**Kick-off: three-phase DIN rail energy meter with current transformers**

Installers of our customers' solar inverters need to know what a house or small business draws from the grid or feeds into it, so that the inverter can hold export at zero. We will supply a three-phase energy meter for the distribution board, with three current transformers (CTs) on leads and an RS485 link to the inverter. Plan for 50,000 sets a year.

**Current and supply**
- 230/400 V, 50 Hz, up to 100 A a phase, both directions, energy within 1%.
- Phase conductors are insulated, up to 16 mm across, and already connected. They may not be undone. The CTs must go on without tools.
- Conductors lie up to 0.5 m from the meter.
- The installer fits 0.5 A fuses in the voltage and supply wires, which are up to 2.5 mm².
- Own consumption 3 W at most.

**Space**
- Rail EN 60715 TH35-7.5; three modules of 18 mm.
- The front passes the 46 mm high window of a DIN 43880 panel cover.
- Meter no more than 100 mm high, and no more than 85 mm forward of the plate behind the rail.
- Each closed CT within 45 mm across the conductor, 45 mm along it and 60 mm high.
- Complete set 500 g at most.

**Use and safety**
- Taken off the rail from the front with a screwdriver.
- Settings can be locked with a sealing wire while the display stays readable.
- IP20: a 12 mm test finger reaches nothing live. No earth connection, so insulation is class II. The RS485 wires must be safe to touch.
- Indoors, -20 to 55 °C.

**Making it**
We are an instrument maker with a moulding shop and an electronics line. Our presses cannot load metal inserts, and final assembly is by hand.

The designer's answer:

**What the board and the conductors ask**

The load current never enters the meter. The installer's fuses clear faults in its voltage and supply wires. The hard cases are a CT that measures well although it opens, and a case that carries mains terminals, touchable data wires and a display in 54 mm of rail. I rate the CTs at 120 A, so that 100 A leaves room for overload.

**A core that opens**

A closed ring core is the most accurate, but it needs the conductor undone. So the core is two ferrite halves round a 16.2 mm window: a U below with the coil on its yoke, and an arch above in a hinged jaw.

The coil has 3,000 turns, so 120 A gives 40 mA. About 180 m of 0.15 mm wire has 176 ohms cold and 211 ohms at 70 °C. With a burden of about 5 ohms, the coil must make 0.04 × 216 = 8.6 V. The core section is 4 × 13 = 52 mm², so the flux density is 8.6 / (4.44 × 50 × 3000 × 52×10⁻⁶) = 0.25 T. Power ferrite saturates near 0.41 T when hot. A 2 mm leg would reach 0.47 T, even with the lower resistance of its shorter turns, and fail. An 8 mm leg would add at least 29 g of ferrite a CT, some 90 g a set, which could use up the mass limit.

**Air in the joint**

At 0.25 T, 0.01 mm of air takes 0.25 / (4π×10⁻⁷) × 0.00001 = 2 A of peak magnetising current. Against 170 A peak, that is 0.7 degrees of phase error. The faces are therefore lapped.

Fixing the upper core in the jaw would save a spring, but the hinge pin alone has 0.1 mm of radial play, worth about 7 degrees. Instead the upper core floats. Its faces land first, and the last 0.5 mm of closing pushes it back against a stainless leaf spring. A snapped-in liner keeps it in the open jaw. The liner's feet end 0.2 mm above the pole faces, so they cannot hold the joint open.

**Closing the CT by hand**

The jaw turns on a 2 mm pin and opens 96 degrees, until its heel meets the body. A slotted tab rides over a ramp and drops under a square shoulder, 0.9 mm deep. A fingernail frees it. A raised arrow in the saddle shows the direction from source to load, and a slotted shelf at each end takes a cable tie round the conductor.

If a lead comes loose, all the primary current magnetises the core and the coil voltage climbs. A suppressor diode on a small board, soldered to the coil's pins, clamps it. Soft polyurethane covers coil and board and anchors the leads.

**Three boards behind three steps**

The electronics need boards 83, 64 and 41 mm high, all 49.2 mm wide. End to end that is 188 mm, against 100 mm allowed. With two boards, the front one must still fit the 45 mm nose, which leaves 147 mm for the other. Three boards stacked parallel to the rail fit, and each can end at its own step in the housing:
- Supply board, rear: six mains terminals at the top, RS485 at the bottom.
- Measuring board, middle: three CT inputs and a pulse output.
- Display board, front: display, keys and processor.

Pin headers join them, with 21 mm between boards. That is 0.5 mm more than the headers' own height, so pillars and a spacer set the distance. On the supply board, mains and RS485 lie 6 mm or more apart.

**A front that can be sealed and still read**

A locked opaque door would hide the display. A clear polycarbonate cover over display and keys swings up 100 degrees and stays there on two pips. A lug on the housing passes through it for the sealing wire. Six LEDs light the display from one edge, through a 3 mm acrylic guide. The five keys sit in a foam strip and press bought switches, which travel 0.25 mm.

**Holding the rail**

Two fixed hooks take the upper lip and a sprung slider takes the lower. A hook on a flexing strip of the base would save two pieces, but it would stay bent for years in a warm board and relax. The acetal slider has a stainless spring: 2.6 N/mm × 2.2 mm = 5.7 N. A wedge on the slider bears on the lip and takes up the slack. The slider moves 3 mm. With all the play against it, it needs 2.7 mm to clear the lip.

**Materials and processes at 50,000 sets**

Moulds pay at this volume. Housing, base and spacer are flame-retardant polycarbonate, with 1.6 mm walls in the case and 0.6 degrees of draft. Slides form the wire entries and snap windows. CT body, saddle, jaw and liner are flame-retardant PA6, and the bobbins glass-filled PBT. The ferrite halves are pressed and fired with stock left for grinding and lapping. The leaf spring is stamped; films, window pane and foam are die cut.

As the presses cannot load inserts, the coil pins are knurled and pressed in afterwards. So is the hinge pin, which can only go in once the jaw is on. Both are bought, as are the display, switches, headers, terminals and ties.

**Order of assembly**

1. Press the pins into one bobbin half, close both halves round the lower core and wind the coil.
2. Glue the core into its body, solder diode board and leads, seal the outlet, pot, and set the saddle in the wet resin.
3. Load leaf spring, upper core and liner into the jaw, then pin the hinge.
4. Fit spring and slider to the base, and light guide, display and spacer to the front board. Then plug the three boards together on the base in the open.
5. Lay the housing on its face, add foam strip and keys, and snap in the loaded base on four barbs. No screws are needed.
6. Add pane, overlay, cover and label. Test at high voltage, connect the CTs and calibrate the set.

**Check against the brief**

- 100 A a phase: met on flux, 0.25 T at 120 A.
- Energy within 1%: to be tested. I expect the CT to lead by 1.6 to 2.1 degrees, and calibration can remove about 2.2. That margin is thin.
- 16 mm conductor, no tools: met. The window is 16.2 mm wide and 16.2 mm high over the arrow.
- 0.5 m reach: met. The tied hank alone holds at least 0.55 m of lead.
- 2.5 mm² wires: met on width, to be tested with the rest. The terminals take them. The insulation of such a wire can be about 4 mm across, 0.2 mm too thick for an entry of 3.8 mm. So the six mains entries are 4.5 mm wide, with 4.5 - 4 = 0.5 mm to spare. This leaves 7.5 - 4.5 = 3 mm of wall between them but lets the tip of the test finger in further.
- Consumption 3 W: estimated under 2 W, to be tested.
- Three modules: met, with nothing to spare. The case is 54.0 mm wide at the seam, so the moulds are cut to the low side. The label sits well forward on the side: at its rear edge the draft has taken off 0.28 mm and the film adds 0.2 mm, so it stays 0.08 mm inside the seam. Placed 11 mm further back, it would stand out by 0.04 mm.
- 46 mm window: met, 45 mm.
- Height 100 mm: met, 88 mm, or 91 mm with the slider pulled.
- Depth 85 mm: met with the cover shut, 75.5 mm from the plate to the tip of the sealing lug. The open cover reaches about 108 mm.
- CT size: met, 37 × 39 × 50 mm.
- Mass 500 g: estimated at 350 to 415 g, to be weighed.
- Release from the front: met, with 0.3 mm to spare at the lip.
- Sealing with a readable display: met.
- Test finger: to be tested. The largest wire entry is 8.8 × 6 mm, so a 12 mm finger stays out, but its tapered tip can enter a little.
- Class II insulation and safe RS485: to be tested at high voltage.
- -20 to 55 °C: to be tested.

I accept three weaknesses. The pole faces are bare, so dirt on them costs accuracy. Meter and CTs are calibrated together and must be replaced as a set. The meter has no RS485 terminator, so the installer fits 120 ohms at each end of the bus.

design.py (build123d, millimetres) builds the pieces and their assembly, and ends with product, the parts list, where each made piece names the folder of its shop programs. Its other words: bodies: what moves as one, the first standing still; joins: how the copies of a body hold; joints: a tree, each at 0 in the pose drawn; after: joints that move first; holds_by: the pair that keeps a setting, or hand, or load; loose: taken away before the rest moves; lifted: off the floor for this move; flexible: thin and springy; stops: copies that meet at the end of a range; followers: pushed along until they touch; springs: their two ends; order: each copy with the way it comes from, and how far; show: about six seconds of the product at work; limbs: a latch, tab or flap that bends as part of its piece; yearly: how many are made in a year; spec: the ratings, loads, sizes and flows of such a product; tools: tool points with their payload; harnesses: wires and cables with their ends, holds and runs, cut to length; fills: oil, gas, sand, potting or vacuum in a vessel, not drawn. Part 1 of 2:

FILE: design.py
"""Three-phase DIN rail energy meter with three split-core current transformers (CTs)."""
from math import cos, pi, radians, sin, tan

from build123d import *


DRAFT, SHUT_OFF = 0.6, 3
SLOPE = tan(radians(DRAFT))
PLAY = 0.2  # between mouldings that move
FIT = 0.1  # between mouldings that stay
BARB = 0.6
CUT = Mode.SUBTRACT

# Meter. Its pieces share one frame: x to the right, y up from the middle, z forward from the back.
WIDTH, HEIGHT, WALL, EDGE_R = 54, 88, 1.6, 0.7
SEAM, TIER_1, TIER_2, REBATE, FACE = 11, 28, 49, 61.6, 65
SHOULDER_H, NOSE_H, NOSE_W = 69, 45, 50
MAINS_PITCH, MAINS_Y, MAINS_HOLE, MAINS_ENTRY, SIGNAL_ENTRY, ENTRY_H = 7.5, 37.5, 4.6, 4.5, 8.8, 6
SIGNAL_PITCH, SIGNAL_HOLE = 5, 3.8
TERMINAL_PITCH, TERMINAL_Y = 11.6, -27.5  # three CTs and the pulse output
TERMINAL_XS = [(k - 1.5) * TERMINAL_PITCH for k in range(4)]
DATA_X, DATA_Y = 16, -37.5
VENT_W, VENT_H, VENT_PITCH, VENT_Y = 1.2, 6, 2.5, 28
BEZEL_W, BEZEL_H, BEZEL_Y, BEZEL_TOP = 49, 33, 3.5, 67.3
VIEW_W, VIEW_H, VIEW_Y = 38.5, 23, 2.5
PANE_W, PANE_H, PANE_T, LEDGE_Z = 44, 28, 1, 65.2
PRY_X, PRY_W, PRY_H = 14, 5, 1
SEAL_AT, SEAL_W, SEAL_H, SEAL_TOP, SEAL_HOLE = (21.5, -18), 2.6, 3.4, 73, 1.4
SNAP_Y, SNAP_W, SNAP_Z, SNAP_H = 23.5, 6, 13.4, 1.5
TONGUE_W, TONGUE_H, TONGUE_Y = 48, 2, 42.3
LABEL_W, LABEL_H, LABEL_Z, FILM = 15, 25, 45, 0.2

COVER_W, COVER_TOP, COVER_WALL, COVER_BROW = 53, 70, 1.3, 66.4
PIVOT_Y, PIVOT_Z, PIVOT_D, EAR_R = 20.4, 63.4, 1.8, 2.1
PIVOT_H, EAR_STOP, DETENT_H, SHUT_DETENT = 0.9, 2.45, 0.5, (-18, 63.6)
PIP_R, PIP_ANGLE, PIP_SLOT = 3.1, 123, 1.3  # from the pivot
OPEN_DETENT = (PIVOT_Y + PIP_R * cos(radians(PIP_ANGLE)), PIVOT_Z + PIP_R * sin(radians(PIP_ANGLE)))

KEY_PITCH, KEY_Y, KEY_D, KEY_TOP = 8.1, -16.5, 4.4, 68
KEY_FLANGE, KEY_TRAVEL = 6, 0.25
FOAM_W, FOAM_H, FOAM_T, FOAM_SQUEEZE = 44, 8.4, 1.5, 0.4
KEY_XS = [k * KEY_PITCH for k in range(-2, 3)]
SWITCH_W, SWITCH_D, SWITCH_BODY, SWITCH_H, BUTTON_D = 4.2, 3.2, 1.8, 2.5, 2.2

# The foot fits rail EN 60715 TH35-7.5.
RAIL_W, RAIL_FLOOR, RAIL_SLOT, HOOK_REACH, HOOK_W = 35.3, 5, 1.2, 1.8, 10
GROOVE_Y, GROOVE_R, GROOVE_DEEP = 34.5, 7, 3.5
BACK_RELIEF = 2  # above the groove; lets the meter tilt 9.5 degrees on its rail, and hooking on takes 8.2
CHANNEL_W, CHANNEL_DEEP = 7, 3.5  # leads a screwdriver from the front to the slider's eye
SLIDER_W, SLIDER_NECK, SLIDER_TIP, SLIDER_HEAD, SLIDER_TRAVEL = 14, 10, -15, -19.5, 3
SLIDER_TOP, SLIDER_TAIL = RAIL_FLOOR - RAIL_SLOT, PLAY - HEIGHT / 2
WEDGE_Y, WEDGE_L, WEDGE_H = -16.3, 1.2, 0.8
STOP_Y, ARM_L, ARM_T, ARM_BARB, EYE_W, EYE_H, EYE_BAR = -27.5, 8, 1.1, 0.9, 6, 3.5, 1.8
LIP_T, LIPS = 2.2, [(SLIDER_HEAD - SLIDER_TRAVEL, STOP_Y), (-37, -42)]  # from y to y
SPRING_D, SPRING_WIRE, SPRING_FITTED, SPRING_FREE, SPRING_SEAT = 2.8, 0.5, 14, 16.2, -32.5
SPRING_Z = SLIDER_TOP + FIT - SPRING_D / 2

PCB, PIN_PITCH, PIN_SIDE, PIN_OUT, SOCKET_H, HEADER_H, HEADER_WAYS = 1.6, 2.54, 0.64, 6, 8.5, 12, 8
SUPPLY_Z, BOARD_PLAY = 11.8, 0.3
BOARD_GAP = HEADER_H + SOCKET_H + 0.5  # pillars and spacer set it; the headers do not bottom
MEASURING_Z = SUPPLY_Z + PCB + BOARD_GAP
DISPLAY_Z = MEASURING_Z + PCB + BOARD_GAP
BOARD_W, SUPPLY_H, MEASURING_H, DISPLAY_H = 49.2, 83, 64, 41
REAR_LINK, FRONT_LINK = (-19, -8, 90), (0, -12, 0)  # x, y and angle of the headers
PILLAR_W, PILLAR_T, RIB, RIB_OUT, DISPLAY_RIB_Y = 7, 1.6, 1.2, 2, 18
SPACER_FOOT, SPACER_ARCH, PILOT_W, PILOT_L, PILOT_Y, SPIGOT_Y = 3, 13, 4, 8, 10, -14
LCD_W, LCD_H, LCD_T, LCD_Y, LCD_PINS, LCD_PIN_Y = 45, 28, 2.8, 3, 10, 17.6
GUIDE_W, GUIDE_H, GUIDE_T, GUIDE_PEGS, PEG_D = 44, 27, 3, [(21, 10), (21, -8)], 1.6
PRISMS, PRISM_DEEP, PRISM_PITCH, PRISM_RATIO = 30, 0.15, 2.2, 0.96
LED_X, LED_YS, SHEET_W = -23.1, range(-10, 11, 4), 40

# CT. Its pieces share one frame: hinge at -x, latch at +x, the conductor along y, z up.
CT_W, CT_D, CT_H, CT_R, CT_WALL = 29.5, 31, 29, 2.5, 1.2
JAW_W, JAW_D, JAW_TOP, JAW_R, JAW_WALL, LINER_T = CT_W, 18.5, 50, 1, 1.2, 0.7
JAW_RIM = CT_H + 2 * PLAY  # lets the jaw overtravel until its tab drops in
WINDOW, WINDOW_Z, TROUGH_R, TROUGH_Z, THIN = 16.2, 32, 9, 32.7, 0.8  # takes a 16 mm cable
NOTCH_X, NOTCH_W, NOTCH_IN, NOTCH_Z, DIMPLE_D = 7.2, 3, 2.4, 48.5, 3
HINGE_X, KNUCKLE_R, KNUCKLE_W, GUSSET, PIN_D, PIN_L = -17.6, 2.6, 17.2, 5, 2, 24
KNURL_D, KNURL_L, KNURL_TEETH = 2.25, 2.5, 12  # bites into one lug
TAB_W, TAB_T, TAB_TOP, TAB_END, TAB_SLOT, CATCH_Z, CATCH_OUT = 10, 1.5, 32, 17, 5, 21, 1.4
TAB_X = CT_W / 2 + 2 * PLAY + TAB_T / 2
SHELF_W, SHELF_OUT, SHELF_H, SHELF_Z, SHELF_SLOT, SHELF_WEB = 11, 4, 5, 23.5, 1.8, 4.5
ARROW_W, ARROW_L, ARROW_H = 5, 14, 0.2
SKIRT_W, SKIRT_Z, GATE_Y = 15, 21.6, 10
CORE_GAP, CORE_LEG, CORE_D, CORE_FACE, CORE_TOP, CORE_FLOAT = 18, 4, 13, 29.8, 45.5, 0.5
LINER_FOOT = CORE_FACE + PLAY  # clears the pole faces wherever its play leaves the liner
COIL_Z, COIL_BUILD, BOBBIN_L, FLANGE_D, FLANGE_H, FLANGE_T = 11, 6.2, 17.6, 27.8, 19, 1
AMPS, TURNS, COIL_WIRE = 120, 3000, 0.15
TUBE_D, TUBE_H = CORE_D + 2 * (PLAY + THIN), CORE_LEG + 2 * (PLAY + THIN)
POST, POST_H, DOWEL_D, COIL_PIN_D, COIL_KNURL_D, COIL_PIN_L, COIL_PIN_IN, TAIL_T = 2.8, 8, 1.1, 0.8, 0.9, 6, 2.7, 0.3
POST_X, POST_Y = BOBBIN_L / 2 - FLANGE_T + POST / 2, (FLANGE_D - POST) / 2
POSTS = [(-POST_X, POST_Y), (POST_X, POST_Y)]
CLAMP_W, CLAMP_D, CLAMP_T, CLAMP_AT, CLAMP_Z = 23.8, 5.6, 0.8, (1.2, 11.05), COIL_Z + FLANGE_H / 2
LEAD_X, LEAD_Y, LEAD_PITCH, LEAD_HOLE, LEAD_BEND, OUTLET_D, OUTLET_Z = 10.6, 9.6, 2, 0.9, 4, 3.2, 4.5
LEAF_T, LEAF_W, LEAF_FLAT, LEAF_R, LEAF_ANGLE, LEAF_PRELOAD, LEAF_PILOT = 0.2, CORE_D, 4, 2, 16, 6, 1.5

METER = Location((0, 0, HEIGHT / 2), (90, 0, 0))
CTS = [Location((x, y, 0), (0, 0, turn)) for x, y, turn in ((60.5, -77.5, -32), (96, -102, -40), (126, -129, -48))]
HANKS = [(Location((67, -25, 5), (0, 0, -15)), 25, 13), (Location((76, 8, 24), (90, 0, -45)), 22, 13), (Location((117, -48, 5), (0, 0, -32)), 25, 13)]  # place, half axes
HANK_TURNS, PAIR_D, TIE_W, TIE_T, TIE_HEAD = 5, 3, 2.5, 1, (4.7, 3.6, 5)


def corners(x, y):
    return [(i * x, j * y) for i in (-1, 1) for j in (-1, 1)]


def pad(w, h, z0, z1, at=((0, 0),), r=0, taper=DRAFT, mode=Mode.ADD):
    """Rectangles sketched at z0 and extruded to z1, narrowing by the draft."""
    way = 1 if z1 > z0 else -1
    with BuildSketch(Plane((0, 0, z0), (1, 0, 0), (0, 0, way))) as plan:
        with Locations(*[(x, way * y) for x, y in at]):
            RectangleRounded(w, h, r) if r else Rectangle(w, h)
    extrude(plan.sketch, abs(z1 - z0), taper=taper, mode=mode)


def prism(plane, points, length, at=(0,), mode=Mode.ADD):
    """A polygon extruded to both sides of a plane, at each offset."""
    with BuildSketch(*[plane.offset(d) for d in at]) as side:
        Polygon(*points, align=None)
    extrude(side.sketch, length / 2, both=True, mode=mode)


def flank(z):
    """Half the housing's width at a depth."""
    return WIDTH / 2 - abs(z - SEAM) * SLOPE


def poles(x):
    return [x - SIGNAL_PITCH / 2, x + SIGNAL_PITCH / 2]


def housing_form(inset):
    """The stepped outside of the housing or, inset by the wall, its room."""
    def outline(steps):
        half, z = [], SEAM
        for size, front in steps:
            half += [(size / 2 - inset, z), (size / 2 - inset - (front - inset - z) * SLOPE, front - inset)]
            z = front - inset
        return half + [(-u, v) for u, v in reversed(half)]

    with BuildPart() as form:
        prism(Plane.YZ, outline([(HEIGHT, TIER_1), (SHOULDER_H, TIER_2), (NOSE_H, FACE)]), WIDTH)
        prism(Plane.XZ, outline([(WIDTH, REBATE), (NOSE_W, FACE)]), HEIGHT, mode=Mode.INTERSECT)
        if not inset:
            fillet([e for e in form.edges() if SEAM + FIT < e.center().Z < REBATE - FIT], EDGE_R)
        pad(CHANNEL_W + 2 * inset, 2 * (CHANNEL_DEEP + inset), TIER_1, SEAM, [(0, -HEIGHT / 2)], mode=CUT)
    return form.part


def housing_room():
    with BuildPart() as room:
        add(housing_form(WALL))
        pad(BEZEL_W - 2 * WALL, BEZEL_H - 2 * WALL, FACE - WALL, LEDGE_Z, [(0, BEZEL_Y)])
        pad(TONGUE_W + 2 * PLAY, RIB + FIT, SEAM, SEAM + TONGUE_H + PLAY, [(0, TONGUE_Y)])  # rebate for the base's tongue
    return room.part


def make_housing():
    mains = [(k - 2.5) * MAINS_PITCH for k in range(6)]
    rows = [(mains, 1, MAINS_Y, MAINS_HOLE, HEIGHT / 2, SUPPLY_Z, TIER_1),
            ([DATA_X], 2, DATA_Y, SIGNAL_HOLE, -HEIGHT / 2, SUPPLY_Z, TIER_1),
            (TERMINAL_XS, 2, TERMINAL_Y, SIGNAL_HOLE, -SHOULDER_H / 2, MEASURING_Z, TIER_2)]
    with BuildPart() as housing:
        add(housing_form(0))
        pad(BEZEL_W, BEZEL_H, FACE, BEZEL_TOP, [(0, BEZEL_Y)], r=1)
        add(housing_room(), mode=CUT)
        for xs, wires, y, hole, end, board, tier in rows:  # screwdriver holes and wire entries
            with Locations(*[(x, y, tier - WALL / 2) for x in xs]), GridLocations(SIGNAL_PITCH, 0, wires, 1):
                Cylinder(hole / 2, WALL, mode=CUT)
            with Locations(*[(x, end, board + PCB + 1 + ENTRY_H / 2) for x in xs]):
                Box(MAINS_ENTRY if wires == 1 else SIGNAL_ENTRY, 3 * WALL, ENTRY_H, mode=CUT)
        with Locations((0, VENT_Y, TIER_2)), GridLocations(VENT_PITCH, 0, 4, 1):
            Box(VENT_W, VENT_H, 2 * WALL, mode=CUT)
        pad(PANE_W + PLAY, PANE_H + PLAY, BEZEL_TOP, BEZEL_TOP - PANE_T, [(0, VIEW_Y)], r=1, mode=CUT)  # the pane lies on a ledge round the view
        pad(VIEW_W + 1, VIEW_H + 1, BEZEL_TOP, LEDGE_Z, [(0, VIEW_Y)], r=1, mode=CUT)
        pad(PRY_W, PRY_H, FACE, FACE - 0.5, [(x, BEZEL_Y + (BEZEL_H + PRY_H) / 2) for x in (-PRY_X, PRY_X)], mode=CUT)  # two slots above the bezel
        with Locations(*[(x, KEY_Y, FACE - WALL / 2) for x in KEY_XS]):
            Cylinder(KEY_D / 2 + PLAY, WALL, mode=CUT)
        pad(SEAL_W, SEAL_H, FACE, SEAL_TOP, [SEAL_AT])  # lug for a sealing wire
        with Locations((*SEAL_AT, SEAL_TOP - SEAL_H / 2)):
            Cylinder(SEAL_HOLE / 2, 2 * WALL, rotation=(0, 90, 0), mode=CUT)
        # Ribs keep the supply board and the display board down
        pad(RIB_OUT + 1, RIB + PLAY, TIER_1 - WALL, SUPPLY_Z + PCB + BOARD_PLAY, corners(flank(TIER_1) - WALL - RIB_OUT / 2 + 0.5, MAINS_Y))
        pad(RIB_OUT, RIB, FACE - WALL, DISPLAY_Z + PCB + BOARD_PLAY, corners((NOSE_W - RIB_OUT - FIT) / 2, DISPLAY_RIB_Y))
        with Locations(*[(x, y, SNAP_Z + SNAP_H / 2) for x, y in corners(WIDTH / 2, SNAP_Y)]):
            Box(3 * WALL, SNAP_W + 2 * PLAY, SNAP_H + 2 * PLAY, mode=CUT)
        pad(2 * WALL, 2 * EAR_R, REBATE, PIVOT_Z - EAR_STOP, corners(NOSE_W / 2 + WALL, PIVOT_Y + 0.5)[1::2], taper=0, mode=CUT)  # room for the cover's ears, and its stop
        for side in (-1, 1):  # the cover's pivots, bevelled in front to let it on, and the pips that hold it shut and open
            wall, root = Plane((side * (NOSE_W / 2 - FIT), 0, 0), (0, 1, 0), (side, 0, 0)), (Align.CENTER, Align.CENTER, Align.MIN)
            pivot, shut, opened = (wall * Pos(y, side * z) for y, z in ((PIVOT_Y, PIVOT_Z), SHUT_DETENT, OPEN_DETENT))
            high, tip = FIT + DETENT_H, NOSE_W / 2 + PIVOT_H
            with Locations(pivot):
                Cylinder(PIVOT_D / 2, FIT + PIVOT_H, align=root)
            prism(Plane.XZ, [(side * tip, PIVOT_Z), (side * tip, PIVOT_Z + 1), (side * (NOSE_W / 2 + FIT), PIVOT_Z + 1)], 2 * PIVOT_D, [-PIVOT_Y], CUT)
            with Locations(shut):
                Cone(PLAY + high / tan(radians(30)), PLAY, high, align=root)
            with Locations(opened):
                Cone(PLAY + DETENT_H, PLAY, high, align=root)
                Cylinder(PLAY + DETENT_H, 1, align=(Align.CENTER, Align.CENTER, Align.MAX))
    return housing.part


def base_form(inset):
    """The outside of the base or, inset by the wall, its room."""
    with BuildPart() as form:
        pad(WIDTH - 2 * inset, HEIGHT - 2 * inset, SEAM, inset, r=EDGE_R)
        pad(2 * WIDTH, RAIL_W + FIT + 2 * inset, 0, RAIL_FLOOR + inset, mode=CUT)
        channel = SLIDER_W + 2 * (PLAY + inset)
        pad(channel, HEIGHT, 0, SLIDER_TOP + PLAY + inset, [(0, -HEIGHT / 2)], mode=CUT)
        pad(channel, 2 * (SLIDER_TRAVEL + 0.7 + inset), 0, RAIL_FLOOR + inset, [(0, -RAIL_W / 2)], mode=CUT)  # room for the slider's wedge
        pad(CHANNEL_W + 2 * inset, 2 * (CHANNEL_DEEP + inset), 0, SEAM, [(0, -HEIGHT / 2)], mode=CUT)
        pad(2 * WIDTH, HEIGHT - 2 * GROOVE_Y, 0, BACK_RELIEF + inset, [(0, HEIGHT / 2)], mode=CUT)
        with Locations((0, GROOVE_Y, GROOVE_DEEP - GROOVE_R)):
            Cylinder(GROOVE_R + inset, WIDTH, rotation=(0, 90, 0), mode=CUT)
    return form.part


def lip_windows():
    """Openings in the base's floor, through which the lips over the slider are moulded: width, length and places of each pair."""
    x = (SLIDER_W + SLIDER_NECK) / 4 + PLAY
    return [((SLIDER_W - SLIDER_NECK) / 2, start - end, [(side * x, (start + end) / 2) for side in (-1, 1)]) for start, end in LIPS]


def make_base():
    inner, end, edge = WIDTH / 2 - WALL - FIT, HEIGHT / 2 - WALL - FIT, RAIL_W / 2
    with BuildPart() as base:
        add(base_form(0))
        add(base_form(WALL), mode=CUT)
        hook_x = flank(0) - HOOK_W / 2
        prism(Plane.YZ, [(edge + 1, 0), (edge + 1, SLIDER_TOP), (edge - HOOK_REACH, SLIDER_TOP), (edge - HOOK_REACH, SLIDER_TOP - 1), (edge, 0)], HOOK_W, (-hook_x, hook_x))
        for lip_w, lip_l, lips in lip_windows():
            pad(lip_w, lip_l, 0, LIP_T, lips, taper=0)
            pad(lip_w, lip_l, LIP_T, RAIL_FLOOR + WALL, lips, taper=0, mode=CUT)
        pad(SPRING_D - PLAY, WALL, SLIDER_TOP + PLAY, SPRING_Z - 1, [(0, SPRING_SEAT - WALL / 2)], taper=0)  # the spring's seat
        # Pillars carry the barbs, locate two boards by their notches and bear the measuring board
        pad(PILLAR_T + 1, PILLAR_W + 2 * FIT, WALL, SEAM, corners(inner - PILLAR_T / 2 + 0.4, SNAP_Y))
        pad(PILLAR_T, PILLAR_W, SEAM, MEASURING_Z + PCB - PLAY, corners(inner - PILLAR_T / 2, SNAP_Y))
        pad(RIB_OUT + 1, PILLAR_T + PLAY, WALL, MEASURING_Z, corners(inner - PILLAR_T - RIB_OUT / 2 + 0.5, SNAP_Y))
        for side in (-1, 1):
            barb = [(inner - PLAY, SNAP_Z), (inner + BARB, SNAP_Z), (inner + BARB, SNAP_Z + 0.3), (inner - PLAY, SNAP_Z + SNAP_H)]
            prism(Plane.XZ, [(side * x, z) for x, z in barb], SNAP_W, (-SNAP_Y, SNAP_Y))
        # A tongue laps the seam above the mains terminals. Ribs between their pins, and at the lower end, bear the supply board
        floor, feet = BACK_RELIEF + WALL, [(side * (inner - RIB_OUT), RIB_OUT / 2 - end) for side in (-1, 1)]
        pad(TONGUE_W, RIB, floor, SEAM + TONGUE_H, [(0, TONGUE_Y)])
        pad(RIB, 2 * (TONGUE_Y - MAINS_Y), floor, SUPPLY_Z, [(k * MAINS_PITCH, MAINS_Y) for k in range(-3, 4)])
        pad(RIB, PILLAR_W, WALL, SUPPLY_Z, [(DATA_X, DATA_Y)])
        pad(RIB + PLAY, RIB_OUT + 1, WALL, SEAM, [(x, y - 0.4) for x, y in feet])
        pad(RIB, RIB_OUT, SEAM, SUPPLY_Z, feet)
    return base.part


def make_rail_slider():
    crest, heel, eye = SLIDER_TOP + WEDGE_H, SLIDER_TIP - SLIDER_TRAVEL, SLIDER_TAIL + EYE_BAR + EYE_H / 2
    neck, spring_end = SLIDER_NECK / 2, SPRING_SEAT + SPRING_FITTED
    with BuildPart() as slider:
        # The catch has a lead-in behind, and in front a land and a wedge that the spring drives against the rail's lip.
        prism(Plane.YZ, [(SLIDER_HEAD, PLAY), (heel, PLAY), (SLIDER_TIP, SLIDER_TOP - BARB), (SLIDER_TIP, SLIDER_TOP), (WEDGE_Y, SLIDER_TOP),
                         (WEDGE_Y - WEDGE_L, crest), (heel, crest), (heel - FIT, SLIDER_TOP), (SLIDER_HEAD, SLIDER_TOP)], SLIDER_W)
        pad(SLIDER_NECK, SLIDER_HEAD + 1 - SLIDER_TAIL, SLIDER_TOP, PLAY, [(0, (SLIDER_HEAD + 1 + SLIDER_TAIL) / 2)])
        for start, end in ((SLIDER_HEAD, STOP_Y + ARM_T), (LIPS[1][0], SLIDER_TAIL)):  # wings
            pad(SLIDER_W, start - end, SLIDER_TOP, LIP_T + PLAY, [(0, (start + end) / 2)], taper=0)
        pad(SPRING_D + 2 * PLAY, spring_end - eye, SLIDER_TOP, PLAY + THIN, [(0, (spring_end + eye) / 2)], taper=0, mode=CUT)
        pad(EYE_W, EYE_H, SLIDER_TOP, 0, [(0, eye)], r=0.5, mode=CUT)
        for side in (-1, 1):  # two spring arms, whose barbs pass the upper lips and then stop on them
            pad(ARM_T, ARM_L + ARM_T, PLAY, SLIDER_TOP, [(side * (neck - 1.5 * ARM_T), STOP_Y + (ARM_T - ARM_L) / 2)], mode=CUT)
            pad(3 * ARM_T, ARM_T, PLAY, SLIDER_TOP, [(side * neck, STOP_Y + ARM_T / 2)], mode=CUT)
            barb = [(neck - PLAY, STOP_Y), (neck + ARM_BARB, STOP_Y), (neck + ARM_BARB, STOP_Y - 0.5), (neck - PLAY, STOP_Y - 2.5)]
            prism(Plane.XY, [(side * x, y) for x, y in barb], LIP_T, [PLAY + LIP_T / 2])
    return slider.part


def make_slider_spring():
    with BuildPart() as spring:
        with BuildSketch():
            Circle(SPRING_D / 2)
            Circle(SPRING_D / 2 - SPRING_WIRE, mode=CUT)
        extrude(amount=SPRING_FITTED)
    return spring.part


def cover_room():
    with BuildPart() as room:
        low, high, ceiling = COVER_WALL - NOSE_H / 2, NOSE_H / 2 - COVER_WALL, COVER_TOP - COVER_WALL
        # The lower wall lands on the face; the upper one is short, and clears the nose as it swings.
        prism(Plane.YZ, [(-NOSE_H, REBATE - 1), (NOSE_H, REBATE - 1), (NOSE_H, COVER_BROW), (high, COVER_BROW), (high - FIT, ceiling),
                         (low + FIT, ceiling), (low, FACE), (-NOSE_H, FACE)], COVER_W)
        pad(COVER_W - 2 * COVER_WALL, 3 * NOSE_H, REBATE - 1, ceiling, mode=Mode.INTERSECT)
        pad(WALL, 4 * WALL, REBATE - 1, ceiling, corners((COVER_W - WALL) / 2 - COVER_WALL, NOSE_H / 2), taper=SHUT_OFF)  # frees the cheeks to spring
        pad(12, 4 * WALL, FACE - 1, FACE + RIB, [(0, -NOSE_H / 2)], taper=SHUT_OFF)  # notch for a fingernail
    return room.part


def make_clear_cover():
    rim = REBATE + PLAY
    with BuildPart() as cover:
        pad(COVER_W, NOSE_H, rim, COVER_TOP)
        fillet(cover.edges().group_by(Axis.Z)[-1], EDGE_R)
        pad(COVER_W, 2 * EAR_R, rim, PIVOT_Z, [(0, PIVOT_Y + EAR_R)], taper=0, mode=CUT)
        with Locations((0, PIVOT_Y, PIVOT_Z)):  # round ears
            Cylinder(EAR_R - FIT, COVER_W - FIT, rotation=(0, 90, 0))
        add(cover_room(), mode=CUT)
        with Locations((0, PIVOT_Y, PIVOT_Z), (0, *SHUT_DETENT)):
            Cylinder(PIVOT_D / 2 + FIT, COVER_W, rotation=(0, 90, 0), mode=CUT)
        with BuildSketch(Plane.YZ):  # each pip runs free in a slot, then snaps over the cheek's rim and holds the cover open
            with BuildLine(mode=Mode.PRIVATE):
                path = CenterArc((PIVOT_Y, PIVOT_Z), PIP_R, PIP_ANGLE, 180 - PIP_ANGLE)
            SlotArc(path, PIP_SLOT)
        extrude(amount=COVER_W / 2, both=True, mode=CUT)
        pad(SEAL_W + 4 * PLAY, SEAL_H + 2, FACE, COVER_TOP, [(SEAL_AT[0], SEAL_AT[1] - 0.3)], mode=CUT)
    return cover.part


def make_key():
    seat = DISPLAY_Z + PCB + SWITCH_H
    shoulder, top = FACE - WALL - FOAM_T + FOAM_SQUEEZE - seat, KEY_TOP - seat
    with BuildPart() as key:
        Cylinder(KEY_FLANGE / 2, shoulder, align=(Align.CENTER, Align.CENTER, Align.MIN))
        with BuildSketch(Plane.XY.offset(shoulder)):
            Circle(KEY_D / 2)
        extrude(amount=top - shoulder, taper=DRAFT)
        fillet(key.edges().sort_by(Axis.Z)[-1], EDGE_R)
    return key.part


def make_key_strip():
    """Soft foam that carries the five keys and keeps them on their switches"""
    with BuildPart() as strip:
        with BuildSketch():
            RectangleRounded(FOAM_W, FOAM_H, 1)
            with Locations(*[(x, 0) for x in KEY_XS]):
                Circle(KEY_D / 2, mode=CUT)
        extrude(amount=FOAM_T)
    return strip.part


def make_window_pane():
    with BuildPart() as pane:
        pad(PANE_W, PANE_H, 0, PANE_T, r=1, taper=0)
    return pane.part


def make_overlay():
    with BuildPart() as overlay:
        with BuildSketch():
            RectangleRounded(BEZEL_W - PLAY, BEZEL_H - PLAY, 1)
            with Locations((0, VIEW_Y - BEZEL_Y)):
                RectangleRounded(VIEW_W, VIEW_H, 1.5, mode=CUT)
        extrude(amount=FILM)
    return overlay.part


def make_label():
    with BuildPart() as label:
        with BuildSketch():
            Ellipse(LABEL_W / 2, LABEL_H / 2)
        extrude(amount=FILM)
    return label.part


def make_backlight_film():
    with BuildPart() as film:
        pad(SHEET_W, GUIDE_H, 0, FILM, r=0.5, taper=0)
    return film.part


def make_light_guide():
    """The LEDs shine into its -x edge. Each V-groove in its back turns a share of the light forward, so they close up as the light thins out."""
    grooves = [PRISM_PITCH * (1 - PRISM_RATIO ** k) / (1 - PRISM_RATIO) - VIEW_W / 2 for k in range(PRISMS)]
    with BuildPart() as guide:
        pad(GUIDE_W, GUIDE_H, 0, GUIDE_T, r=0.5)
        with BuildSketch(Plane.XZ), Locations(*[(x, 0) for x in grooves]):
            RegularPolygon(PRISM_DEEP, 4)
        extrude(amount=GUIDE_H / 2 - 1, both=True, mode=CUT)
        with Locations(*GUIDE_PEGS):
            Cylinder(PEG_D / 2, PCB, align=(Align.CENTER, Align.CENTER, Align.MAX))
    return guide.part


def make_lcd_glass():
    with BuildPart() as glass:
        pad(LCD_W, LCD_H, 0, LCD_T, taper=0)
    return glass.part


def make_lcd_pins():
    y, tip = LCD_PIN_Y - LCD_Y, -(GUIDE_T + 2 * FILM + PCB + 1)
    with BuildPart() as pins:
        prism(Plane.YZ, [(LCD_H / 2, 1), (LCD_H / 2, 0.7), (y - 0.15, 0.7), (y - 0.15, tip), (y + 0.15, tip), (y + 0.15, 1)], 0.6,
              [(k - (LCD_PINS - 1) / 2) * PIN_PITCH for k in range(LCD_PINS)])
    return pins.part


def link(at, z=0):
    return Location((at[0], at[1], z), (0, 0, at[2]))


def notches(width, deep, *ys):
    """Notches in both side edges of a board."""
    pad(2 * deep, width, 0, PCB, [(side * BOARD_W / 2, y) for side in (-1, 1) for y in ys], r=0.5, taper=0, mode=CUT)


def make_supply_board():
    with BuildPart() as board:
        with BuildSketch():
            RectangleRounded(BOARD_W, SUPPLY_H, 1)
            with Locations(*corners(BOARD_W / 2, SNAP_Y)):
                RectangleRounded(6.2, PILLAR_W + 3 * PLAY, 1, mode=CUT)
            with Locations((0, -HEIGHT / 2)):
                RectangleRounded(CHANNEL_W + 2 * (WALL + 0.7), 2 * (CHANNEL_DEEP + WALL + BOARD_PLAY), 0.5, mode=CUT)
            with Locations(link(REAR_LINK)), GridLocations(PIN_PITCH, PIN_PITCH, HEADER_WAYS, 2):
                Circle(0.5, mode=CUT)
        extrude(amount=PCB)
    return board.part


def make_measuring_board():
    with BuildPart() as board:
        with BuildSketch():
            RectangleRounded(BOARD_W, MEASURING_H, 1)
            with Locations(link(FRONT_LINK)), GridLocations(PIN_PITCH, PIN_PITCH, HEADER_WAYS, 2):
                Circle(0.5, mode=CUT)
        extrude(amount=PCB)
        notches(PILLAR_W, 1, -SNAP_Y, SNAP_Y)
        notches(PILOT_W + 2 * PLAY, RIB + PLAY, PILOT_Y)
    return board.part


def make_display_board():
    with BuildPart() as board:
        with BuildSketch():
            RectangleRounded(BOARD_W, DISPLAY_H, 1)
            with Locations(*[(x, y + LCD_Y) for x, y in GUIDE_PEGS]):
                Circle(PEG_D / 2 + PLAY, mode=CUT)
            with Locations((0, LCD_PIN_Y)), GridLocations(PIN_PITCH, 0, LCD_PINS, 1):
                Circle(0.5, mode=CUT)
        extrude(amount=PCB)
        notches(PILOT_W + 2 * PLAY, RIB + 2 * PLAY, SPIGOT_Y)
    return board.part


def make_board_spacer():
    """Stands on the measuring board and bears the display board's edge against a finger"""
    foot = MEASURING_Z + PCB
    with BuildPart() as spacer:
        pad(BOARD_W, DISPLAY_H, foot, DISPLAY_Z, r=RIB + 0.5)
        pad(BOARD_W - 2 * RIB, DISPLAY_H - 2 * RIB, foot, DISPLAY_Z, r=0.5, mode=CUT)
        pad(BOARD_W - 2 * SPACER_FOOT, MEASURING_H, foot, foot + SPACER_ARCH, taper=SHUT_OFF, mode=CUT)
        # Spigots hold it to the display board; pilots enter the measuring board before the header's pins meet their socket.
        for y, thick, start, end in ((SPIGOT_Y, RIB, DISPLAY_Z, DISPLAY_Z + PCB), (PILOT_Y, RIB + PLAY, foot, foot - PILOT_L)):
            x = (BOARD_W + thick) / 2 - RIB - (start - foot) * SLOPE
            pad(thick, PILOT_W, start, end, [(-x, y), (x, y)])
    return spacer.part


def make_header_pins():
    with BuildPart() as pins:
        with BuildSketch(Plane.XY.offset(-3)), GridLocations(PIN_PITCH, PIN_PITCH, HEADER_WAYS, 2):
            Rectangle(PIN_SIDE, PIN_SIDE)
        extrude(amount=3 + HEADER_H + PIN_OUT)
    return pins.part


def make_header_bars():
    with BuildPart() as bars:
        for z in (0, HEADER_H - PIN_PITCH):
            pad(HEADER_WAYS * PIN_PITCH, 2 * PIN_PITCH, z, z + PIN_PITCH, taper=0)
        add(make_header_pins(), mode=CUT)
    return bars.part


def make_socket():
    with BuildPart() as socket:
        pad(HEADER_WAYS * PIN_PITCH, 2 * PIN_PITCH, -SOCKET_H, 0, taper=0)
        with BuildSketch(Plane.XY.offset(-SOCKET_H)), GridLocations(PIN_PITCH, PIN_PITCH, HEADER_WAYS, 2):
            Rectangle(PIN_SIDE, PIN_SIDE)
        extrude(amount=PIN_OUT + 0.5, mode=CUT)
    return socket.part


def make_switch_body():
    with BuildPart() as body:
        pad(SWITCH_W, SWITCH_D, 0, SWITCH_BODY, taper=0)
        with BuildSketch(Plane.XY.offset(SWITCH_H / 2 - KEY_TRAVEL)):
            Circle(BUTTON_D / 2 + FIT)
        extrude(amount=SWITCH_BODY, mode=CUT)
    return body.part


def make_switch_button():
    with BuildPart() as button:
        with BuildSketch(Plane.XY.offset(SWITCH_H / 2)):
            Circle(BUTTON_D / 2)
        extrude(amount=SWITCH_H / 2)
    return button.part


def along_y(radius, length, x, z, mode=Mode.ADD):
    with Locations((x, 0, z)):
        Cylinder(radius, length, rotation=(90, 0, 0), mode=mode)


def ct_room():
    with BuildPart() as room:
        pad(CT_W - 2 * CT_WALL, CT_D - 2 * CT_WALL, CT_H, CT_WALL, r=CT_R - CT_WALL)
    return room.part


def make_ct_body():
    side, seat = CT_W / 2, COIL_Z - CORE_LEG / 2
    with BuildPart() as body:
        pad(CT_W, CT_D, CT_H, 0, r=CT_R)
        fillet(body.edges().group_by(Axis.Z)[0], 1)
        lug_w = (PIN_L - KNUCKLE_W) / 2 - PLAY
        with BuildSketch(Plane.XZ.offset(PIN_L / 2 - lug_w), Plane.XZ.offset(-PIN_L / 2)):  # hinge lugs
            with Locations((HINGE_X, CT_H)):
                Circle(KNUCKLE_R)
            Polygon((HINGE_X - 1.8, CT_H - 1.8), (-side + 0.5, CT_H - 2 * GUSSET), (-side + 0.5, CT_H), (HINGE_X, CT_H), align=None)
        extrude(amount=lug_w)
        along_y(PIN_D / 2, PIN_L, HINGE_X, CT_H, CUT)
        prism(Plane.XZ, [(side - 0.5, CATCH_Z), (side + CATCH_OUT, CATCH_Z), (side + CATCH_OUT, CATCH_Z + 1), (side - 0.5, CATCH_Z + 5)], TAB_SLOT - 4 * PLAY)
        for end in (-1, 1):  # a shelf at each end of the trough, with two slots for a cable tie round the conductor
            at = [(0, end * (CT_D + SHELF_OUT - 1) / 2)]
            pad(SHELF_W, SHELF_OUT + 1, SHELF_Z, SHELF_Z - SHELF_H, at)
            at = [(0, end * (CT_D / 2 + SHELF_OUT))]
            pad(SHELF_W - 2 * CT_WALL, 2 * SHELF_OUT, SHELF_Z - SHELF_H, SHELF_Z - CT_WALL, at, mode=CUT)
            at = [(x * (SHELF_WEB + SHELF_SLOT) / 2, end * (CT_D + SHELF_OUT - 1) / 2) for x in (-1, 1)]
            pad(SHELF_SLOT, SHELF_OUT - 1, SHELF_Z - SHELF_H, SHELF_Z, at, mode=CUT)
        add(ct_room(), mode=CUT)
        rib_x = side - CT_WALL - RIB_OUT / 2
        pad(CORE_LEG + 0.8, 1, CT_WALL, seat, [(x * (CORE_GAP + CORE_LEG + 1.2) / 2, y * CORE_D / 3) for x in (-1, 1) for y in (-1, 0, 1)])  # the core's seats
        pad(RIB_OUT + 1.2, RIB + FIT, CT_WALL, CT_H - THIN, corners(rib_x, (CORE_D + RIB + FIT) / 2 + PLAY))  # its guides
        pad(RIB_OUT, 7, CT_WALL, CT_H - THIN, corners(side - CT_WALL - PLAY - FIT, (PIN_L - lug_w) / 2)[:2])  # a thicker wall behind the lugs
        along_y(TROUGH_R, CT_D, 0, TROUGH_Z, CUT)
        with BuildSketch(Plane.XZ.offset(-CT_D / 2)), Locations((LEAD_X, OUTLET_Z)):  # outlet of the leads
            Circle(OUTLET_D / 2)
        extrude(amount=2 * CT_WALL, mode=CUT)
    return body.part


def make_saddle():
    end = CT_D / 2 - CT_WALL - FIT
    with BuildPart() as saddle:
        along_y(TROUGH_R + THIN, 2 * end, 0, TROUGH_Z)
        split(bisect_by=Plane.XY.offset(CT_H), keep=Keep.BOTTOM)
        pad(CT_W - 2 * (CT_WALL + FIT), 2 * end, CT_H - THIN, CT_H, r=CT_R - CT_WALL, taper=0)
        for side in (-1, 1):
            pad(SKIRT_W, 1, CT_H - THIN, SKIRT_Z, [(0, side * (end - 0.5))])  # its skirts are set in the potting
            pad(CT_W - CORE_GAP + 2 * PLAY, CORE_D + 3 * PLAY, CT_H - 2 * THIN, CT_H, [(side * CT_W / 2, 0)], taper=0, mode=CUT)  # the core's legs pass
        pad(1, 3, CT_H - 2 * THIN, CT_H, [(CT_W / 2 - CT_WALL - FIT, GATE_Y)], taper=0, mode=CUT)  # pocket for the gate's stub
        along_y(TROUGH_R, CT_D, 0, TROUGH_Z, CUT)
        half = [(ARROW_W / 2, ARROW_W - ARROW_L / 2), (ARROW_W / 5, ARROW_W - ARROW_L / 2), (ARROW_W / 5, ARROW_L / 2)]
        prism(Plane.XY, [(0, -ARROW_L / 2), *half, *[(-x, y) for x, y in reversed(half)]], 1, [TROUGH_Z - TROUGH_R + ARROW_H])  # raised arrow, from source to load
        along_y(TROUGH_R - ARROW_H, CT_D, 0, TROUGH_Z, CUT)
    return saddle.part


def arch(width, centre, depth, mode=Mode.ADD):
    """A round-headed opening along y that widens by the draft down to the jaw's rim."""
    foot = width / 2 + (centre - JAW_RIM) * SLOPE
    with BuildSketch(Plane.XZ) as front:
        with BuildLine():
            Polyline((-width / 2, centre), (-foot, JAW_RIM), (foot, JAW_RIM), (width / 2, centre))
            CenterArc((0, centre), width / 2, 0, 180)
        make_face()
    extrude(front.sketch, depth / 2, both=True, mode=mode)


def jaw_room():
    with BuildPart() as room:
        pad(JAW_W - 2 * JAW_WALL, JAW_D - 2 * JAW_WALL, JAW_RIM, JAW_TOP - JAW_WALL, r=0.5)
    return room.part


def tab_slot():
    with BuildPart() as slot:
        for end, taper in ((TAB_TOP, -DRAFT), (CATCH_Z, SHUT_OFF)):
            pad(4, TAB_SLOT + 3 * PLAY, JAW_RIM, end, [(JAW_W / 2 + 2, 0)], taper=taper)
    return slot.part


def make_jaw():
    side = JAW_W / 2 - 0.5
    with BuildPart() as jaw:
        pad(JAW_W, JAW_D, JAW_RIM, JAW_TOP, r=JAW_R)
        fillet(jaw.edges().group_by(Axis.Z)[-1], 0.6)
        with BuildSketch(Plane.XZ):  # the knuckle's square heel stops the open jaw on the body
            with Locations((HINGE_X, CT_H)):
                Circle(KNUCKLE_R)
                Rectangle(KNUCKLE_R, KNUCKLE_R, align=Align.MAX)
            Polygon((HINGE_X, JAW_RIM), (-side, JAW_RIM), (-side, CT_H + GUSSET), (HINGE_X - 1.3, CT_H + 2.2), align=None)
        extrude(amount=KNUCKLE_W / 2, both=True)
        along_y(PIN_D / 2 + FIT, KNUCKLE_W, HINGE_X, CT_H, CUT)
        root = TAB_X + TAB_T / 2 - side
        pad(root, TAB_W, JAW_RIM, TAB_TOP, [(side + root / 2, 0)])  # slotted latch tab
        pad(TAB_T, TAB_W, JAW_RIM, TAB_END, [(TAB_X, 0)])
        add(tab_slot(), mode=CUT)
        add(jaw_room(), mode=CUT)
        arch(WINDOW, WINDOW_Z, JAW_D, CUT)
        pad(NOTCH_W, 2 * NOTCH_IN, JAW_TOP, NOTCH_Z, corners(NOTCH_X, JAW_D / 2), mode=CUT)  # the liner hooks in here
        with Locations((0, 0, JAW_TOP)):
            Cylinder(DIMPLE_D / 2, 0.6, mode=CUT)
    return jaw.part


def make_jaw_liner():
    end, ceiling, top = JAW_D / 2 - JAW_WALL - PLAY - FIT, JAW_TOP - JAW_WALL - PLAY, JAW_TOP - PLAY
    outer, inner, lean = NOTCH_X + NOTCH_W / 2, NOTCH_X - NOTCH_W, (ceiling - WINDOW_Z) * SLOPE
    with BuildPart() as liner:
        # Four tongues reach up past the core; their shoulders stop under the jaw's top.
        prism(Plane.XZ, [(inner, WINDOW_Z), (outer, WINDOW_Z), (outer - lean, ceiling), (inner + lean, ceiling)], 2 * end)
        hooks = [(end + BARB, NOTCH_Z), (end + BARB, NOTCH_Z + 0.3), (end, top)]
        prism(Plane.YZ, hooks + [(-y, z) for y, z in reversed(hooks)], NOTCH_W - 3 * PLAY, [NOTCH_X])
        mirror(about=Plane.YZ)
        pad(JAW_W, 2 * (end - THIN), top, WINDOW_Z, mode=CUT)
        arch(WINDOW + 2 * LINER_T, WINDOW_Z, 2 * end)
        arch(WINDOW, WINDOW_Z, JAW_D, CUT)
        split(bisect_by=Plane.XY.offset(LINER_FOOT))
    return liner.part


def make_lower_core(stock=0):
    with BuildPart() as core:
        with BuildSketch(Plane.XZ) as section:
            with Locations((0, CORE_FACE + stock)):
                high = CORE_FACE + stock - COIL_Z
                Rectangle(CORE_GAP + 2 * CORE_LEG, high + CORE_LEG / 2, align=(Align.CENTER, Align.MAX))
                Rectangle(CORE_GAP, high - CORE_LEG / 2, align=(Align.CENTER, Align.MAX), mode=CUT)
            fillet(section.vertices().sort_by(Axis.Y)[:4], 0.3)
        extrude(amount=CORE_D / 2, both=True)
    return core.part


def make_upper_core(stock=0):
    crown = WINDOW_Z + WINDOW / 2 + LINER_T + CORE_FLOAT
    with BuildPart() as core:
        with BuildSketch(Plane.XZ) as section:
            with Locations((0, CORE_TOP)):
                Rectangle(CORE_GAP + 2 * CORE_LEG, CORE_TOP - CORE_FACE + stock, align=(Align.CENTER, Align.MAX))
            fillet(section.vertices().group_by(Axis.Y)[-1], CORE_LEG)
        extrude(amount=CORE_D / 2, both=True)
        arch(CORE_GAP, crown - CORE_GAP / 2, CORE_D, CUT)
    return core.part


def leaf_leg():
    """Length of the leaf spring's straight legs, which end under the jaw's top."""
    a = radians(LEAF_ANGLE)
    return (JAW_TOP - JAW_WALL - CORE_TOP - LEAF_T - LEAF_R * (1 - cos(a))) / sin(a)


def make_leaf_spring():
    with BuildPart() as leaf:
        with BuildLine(Plane.XZ):
            Line((0, LEAF_T / 2), (LEAF_FLAT / 2, LEAF_T / 2))
            bend = CenterArc((LEAF_FLAT / 2, LEAF_R + LEAF_T), LEAF_R + LEAF_T / 2, -90, LEAF_ANGLE)
            Line(bend @ 1, bend @ 1 + (bend % 1) * leaf_leg())
        with BuildSketch(Plane.YZ), Locations((0, LEAF_T / 2)):
            Rectangle(LEAF_W, LEAF_T)
        sweep()
        mirror(about=Plane.YZ)
        Hole(LEAF_PILOT / 2)
    return leaf.part


def make_bobbin_half():
    """Two of these close round the yoke of the lower core."""
    with BuildPart() as half:
        pad(BOBBIN_L - FLANGE_T, TUBE_D, 0, TUBE_H / 2, taper=0)
        fillet(half.edges().filter_by(Axis.X).group_by(Axis.Z)[-1], THIN)
        pad(FLANGE_T, FLANGE_D, 0, FLANGE_H / 2, [(side * (BOBBIN_L - FLANGE_T) / 2, 0) for side in (-1, 1)])
        Box(BOBBIN_L, TUBE_D - 2 * THIN, TUBE_H - 2 * THIN, mode=CUT)
        pad(2 * BOBBIN_L, 2 * (POST + FIT), FLANGE_H / 2, POST_H, [(0, FLANGE_D / 2)], mode=CUT)  # the wire's ends pass over this step to the pins
        bosses = [(x, -y) for x, y in POSTS]
        pad(POST, POST, 0, POST_H, POSTS)
        pad(POST, POST, 0, RIB, bosses)
        with Locations(*bosses):  # pegs set the halves to each other
            Cylinder(DOWEL_D / 2, 2 * RIB)
        with Locations(*POSTS):
            Cylinder((DOWEL_D + FIT) / 2, 2 * (RIB + PLAY), mode=CUT)
            with Locations((0, 0, POST_H)):
                Cylinder(COIL_PIN_D / 2, 2 * COIL_PIN_IN, mode=CUT)
    return half.part


def make_coil_pin():
    with BuildPart() as pin:
        Cylinder(COIL_PIN_D / 2, COIL_PIN_L, align=(Align.CENTER, Align.CENTER, Align.MIN))
        chamfer(pin.edges().filter_by(GeomType.CIRCLE), PLAY)
        with BuildSketch(Plane.XY.offset(2 * PLAY)), PolarLocations(COIL_KNURL_D / 2 - FIT, KNURL_TEETH // 2):  # the knurl cuts its way into the post
            RegularPolygon(FIT, 4)
        extrude(amount=COIL_PIN_IN - 3 * PLAY)
    return pin.part


def make_winding():
    x, z = BOBBIN_L / 2 - FLANGE_T - PLAY, POST_H + PLAY
    with BuildPart() as winding:
        # Start and finish are skeined, wrapped round the pins and dip soldered.
        prism(Plane.XZ, [(x, z), (POST_X, z), (POST_X, z + TAIL_T), (x - TAIL_T, z + TAIL_T), (x - TAIL_T, TUBE_H - 1), (x, TUBE_H - 1)], TAIL_T, [-POST_Y])
        with Locations((POST_X, POST_Y, z + 0.5)):
            Cylinder(COIL_PIN_D / 2 + TAIL_T, 1)
            Cylinder(COIL_PIN_D / 2, 1, mode=CUT)
        mirror(about=Plane.YZ)
        with BuildSketch(Plane.YZ):
            RectangleRounded(TUBE_D + 2 * COIL_BUILD, TUBE_H + 2 * COIL_BUILD, THIN + COIL_BUILD)
            RectangleRounded(TUBE_D, TUBE_H, THIN, mode=CUT)
        extrude(amount=BOBBIN_L / 2 - FLANGE_T, both=True)
    return winding.part


def make_diode_board():
    with BuildPart() as board:
        with BuildSketch():
            with Locations(CLAMP_AT):
                RectangleRounded(CLAMP_W, CLAMP_D, 1)
            with Locations(*POSTS, (LEAD_X - LEAD_PITCH / 2, LEAD_Y), (LEAD_X + LEAD_PITCH / 2, LEAD_Y)):
                Circle(LEAD_HOLE / 2, mode=CUT)
        extrude(amount=CLAMP_T)
    return board.part


def make_hinge_pin():
    with BuildPart() as pin:
        along_y(PIN_D / 2, PIN_L, 0, 0)
        chamfer(pin.edges().filter_by(GeomType.CIRCLE), PLAY)
        with BuildSketch(Plane.XZ.offset(PIN_L / 2 - 2 * PLAY)), PolarLocations(KNURL_D / 2 - PLAY, KNURL_TEETH):
            RegularPolygon(PLAY, 4)
        extrude(amount=-KNURL_L)
    return pin.part


def make_hank_tie():
    stack = HANK_TURNS * PAIR_D
    with BuildPart() as tie:
        with BuildSketch(Plane.YZ), Locations((0, stack / 2)):
            SlotCenterToCenter(stack, PAIR_D + 2 * TIE_T, rotation=90)
            SlotCenterToCenter(stack, PAIR_D, rotation=90, mode=CUT)
        extrude(amount=TIE_W / 2, both=True)
        with Locations((0, (PAIR_D + TIE_HEAD[1]) / 2, stack / 2)):
            Box(*TIE_HEAD)
    return tie.part

if __name__ == "__main__":
    key, switch_body, switch_button, film = make_key(), make_switch_body(), make_switch_button(), make_backlight_film()
    bars, pins, socket = make_header_bars(), make_header_pins(), make_socket()
    ct_body, saddle, jaw, liner, hinge_pin = make_ct_body(), make_saddle(), make_jaw(), make_jaw_liner(), make_hinge_pin()
    lower_core, upper_core, leaf = make_lower_core(), make_upper_core(), make_leaf_spring()
    bobbin_half, winding, diode_board, tie = make_bobbin_half(), make_winding(), make_diode_board(), make_hank_tie()
    coil_pin = make_coil_pin()
    switches = [METER * Pos(x, KEY_Y, DISPLAY_Z + PCB) for x in KEY_XS]
    headers = [METER * link(REAR_LINK, SUPPLY_Z + PCB), METER * link(FRONT_LINK, MEASURING_Z + PCB)]
    backlight = METER * Pos(0, LCD_Y, DISPLAY_Z + PCB)
    assembly = Compound(children=[
        METER * make_housing(),  # Housing-1
        METER * make_base(),  # Base-1
        METER * make_rail_slider(),  # Rail slider-1
        METER * Location((0, SPRING_SEAT, SPRING_Z), (-90, 0, 0)) * make_slider_spring(),  # Slider spring-1
        METER * make_clear_cover(),  # Clear cover-1
        METER * Pos(0, VIEW_Y, BEZEL_TOP - PANE_T) * make_window_pane(),  # Window pane-1
        METER * Pos(0, BEZEL_Y, BEZEL_TOP) * make_overlay(),  # Overlay-1
        METER * Location((-flank(LABEL_Z), 0, LABEL_Z), (0, DRAFT - 90, 0)) * make_label(),  # Label-1
        METER * Pos(0, 0, SUPPLY_Z) * make_supply_board(),  # Supply board-1
        METER * Pos(0, 0, MEASURING_Z) * make_measuring_board(),  # Measuring board-1
        METER * Pos(0, 0, DISPLAY_Z) * make_display_board(),  # Display board-1
        METER * make_board_spacer(),  # Board spacer-1
        *[at * bars for at in headers],  # Header bars
        *[at * pins for at in headers],  # Header pins
        *[at * Pos(0, 0, BOARD_GAP) * socket for at in headers],  # Header socket
        backlight * film,  # Reflector-1
        backlight * Pos(0, 0, FILM) * make_light_guide(),  # Light guide-1
        backlight * Pos(0, 0, FILM + GUIDE_T) * film,  # Diffuser-1
        backlight * Pos(0, 0, 2 * FILM + GUIDE_T) * make_lcd_glass(),  # LCD glass-1
        backlight * Pos(0, 0, 2 * FILM + GUIDE_T) * make_lcd_pins(),  # LCD pins-1
        *[at * switch_body for at in switches],  # Switch body
        *[at * switch_button for at in switches],  # Switch button
        *[at * Pos(0, 0, SWITCH_H) * key for at in switches],  # Key
        METER * Pos(0, KEY_Y, FACE - WALL - FOAM_T) * make_key_strip(),  # Key strip-1
        *[ct * ct_body for ct in CTS],  # CT body
        *[ct * lower_core for ct in CTS],  # Lower core
        *[ct * Location((0, 0, COIL_Z), (turn, 0, 0)) * bobbin_half for ct in CTS for turn in (0, 180)],  # Bobbin half
        *[ct * Pos(0, 0, COIL_Z) * winding for ct in CTS],  # Winding
        *[ct * Pos(x, y, COIL_Z + POST_H - COIL_PIN_IN) * coil_pin for ct in CTS for x, y in POSTS],  # Coil pin
        *[ct * Pos(0, 0, CLAMP_Z) * diode_board for ct in CTS],  # Diode board
        *[ct * saddle for ct in CTS],  # Saddle
        *[ct * jaw for ct in CTS],  # Jaw
        *[ct * Pos(0, 0, CORE_TOP) * leaf for ct in CTS],  # Leaf spring
        *[ct * upper_core for ct in CTS],  # Upper core
        *[ct * liner for ct in CTS],  # Jaw liner
        *[ct * Pos(HINGE_X, 0, CT_H) * hinge_pin for ct in CTS],  # Hinge pin
        *[place * Pos(0, -short, 0) * tie for place, long, short in HANKS],  # Hank tie
    ])


def spot(frame, *point):
    return [round(v, 3) for v in (frame * Pos(*point)).position]


def way(frame, *vector):
    return [round(v, 6) for v in (frame * Pos(*vector)).position - frame.position]


UP, DOWN, FRONT, BACK = [0, 0, 1], [0, 0, -1], [0, -1, 0], [0, 1, 0]
KEYS, PHASES = list(enumerate(KEY_XS, 1)), list(enumerate(CTS, 1))
JAW_OPEN, COVER_OPEN, TAB_LIFT, CT_TAKEN = 96, 100, 9, 42
LCD = "chip-on-glass LCD 128 x 64, transflective, SPI, 10 pins at 2.54, 45 x 28, 3.3 V 0.002 W"
HEADER = "board stacking pin header 2x8, 2.54 mm pitch, 12 mm stack"
SWITCH = "tactile switch 4.2 x 3.2 x 2.5, surface mount, 1.6 N"


def made(folder, material, finish, **more):
    return {"folder": folder, "material": material, "finish": finish, **more}


def ct_order(n, ct):
    return [
        {"group": f"pinned half {n}", "steps": [
            {"put": [f"Bobbin half-{2 * n - 1}"]},
            {"put": [f"Coil pin-{2 * n - 1}", f"Coil pin-{2 * n}"], "from": UP, "travel": 10}]},
        {"group": f"coil {n}", "steps": [
            {"put": [f"Lower core-{n}"]},
            {"put": [f"@pinned half {n}"], "from": UP, "travel": 25},
            {"put": [f"Bobbin half-{2 * n}"], "from": DOWN, "travel": 10},
            {"put": [f"Winding-{n}"], "in_place": "wound"}]},
        {"group": f"jaw {n}", "steps": [
            {"put": [f"Jaw-{n}"]},
            *[{"put": [f"{piece}-{n}"], "from": DOWN, "travel": 35} for piece in ("Leaf spring", "Upper core", "Jaw liner")]]},
        *[{"put": [part], "from": UP, "travel": 35} for part in (f"CT body-{n}", f"@coil {n}", f"Diode board-{n}")],
        {"put": [f"Saddle-{n}"], "from": UP, "travel": 15},  # into the wet potting
        {"put": [f"@jaw {n}"], "from": UP, "travel": 20},
        {"put": [f"Hinge pin-{n}"], "from": way(ct, 0, -1, 0), "travel": 25},
        {"put": [f"Hank tie-{n}"], "in_place": "tied"}]


# Each pair of leads: its way from the meter's underside to its hank, then the length and way of its free tail to the CT.
ROUTES = [
    ([[-20, -45, 2], [-25, -43, 2], [-26, -37, 2], [-20, -32, 2], [26, -31, 2], [46, -33, 2]], [72, [90, -50, 10]]),
    ([[-3, -36, 2], [22, -34, 5], [32, -27, 5], [35, -6, 10], [44, 7, 19], [58, 8, 22]], [155, [88, -14, 2], [96, -34, 2], [124, -70, 2]]),
    ([[11, -40, 2], [34, -44, 2], [48, -39, 2], [62, -30, 2], [78, -34, 2], [96, -52, 2]], [105, [132, -82, 6], [152, -110, 3]]),
]


def leads(n, ct, steps=16):
    (place, long, short), (approach, tail) = HANKS[n - 1], ROUTES[n - 1]
    coil = [spot(place, long * sin(2 * pi * k / steps), -short * cos(2 * pi * k / steps), PAIR_D * k / steps) for k in range(steps * HANK_TURNS + 1)]
    bend = [spot(ct, LEAD_X, LEAD_Y + LEAD_BEND * (1 - sin(a)), OUTLET_Z + LEAD_BEND * (1 - cos(a))) for a in (pi / 4, pi / 2)]
    # The leads go in through the outlet and up beside the bobbin's flange, and are soldered from above; glue seals the outlet, and the potting anchors them.
    return {"name": f"CT {n} leads", "after": f"Diode board-{n}",
            "ends": {"meter": {"board": "Measuring board-1", "ref": f"J{n}", "by": "screw"},
                     "ct": {"board": f"Diode board-{n}", "ref": "J1", "out": DOWN}},
            "holds": {"hank": {"by": f"Hank tie-{n}", "at": coil[-1], "along": way(place, 1, 0, 0)},
                      "outlet": {"by": "glue", "on": f"CT body-{n}", "at": spot(ct, LEAD_X, CT_D / 2, OUTLET_Z), "along": way(ct, 0, -1, 0)}},
            "runs": [{"via": ["meter", 0, *approach, *coil[:-1], "hank"], "dressed": True},
                     {"via": ["hank", *tail, "outlet"], "cover": "twisted"},
                     {"via": ["outlet", 0, *bend, "ct"], "dressed": True}],
            "wires": [[f"CT{n}_S{k}>S{k}", f"meter.{k}", f"ct.{k}", f"AWG24 {colour}", AMPS / TURNS] for k, colour in ((1, "red"), (2, "yellow"))]}


product = {
    "name": "Three-phase DIN rail energy meter with three split-core current transformers",
    "yearly": 50000,
    "pieces": {
        "Housing": made("housing", "PC V0", "#d0d1cb plastic"),
        "Base": made("base", "PC V0", "#d0d1cb plastic"),
        "Rail slider": made("rail_slider", "acetal (POM)", "#d0d1cb plastic"),
        "Slider spring": made("slider_spring", "stainless steel 304", "stainless steel"),
        "Clear cover": made("clear_cover", "PC", "clear"),
        "Window pane": made("window_pane", "PC", "clear"),
        "Overlay": made("overlay", "PET", "#a0a1a7 plastic"),
        "Label": made("label", "PET", "#6cc75c plastic"),
        "Key": made("key", "ABS V0", "#ee5f3c plastic"),
        "Key strip": made("key_strip", "foam", "grey foam"),
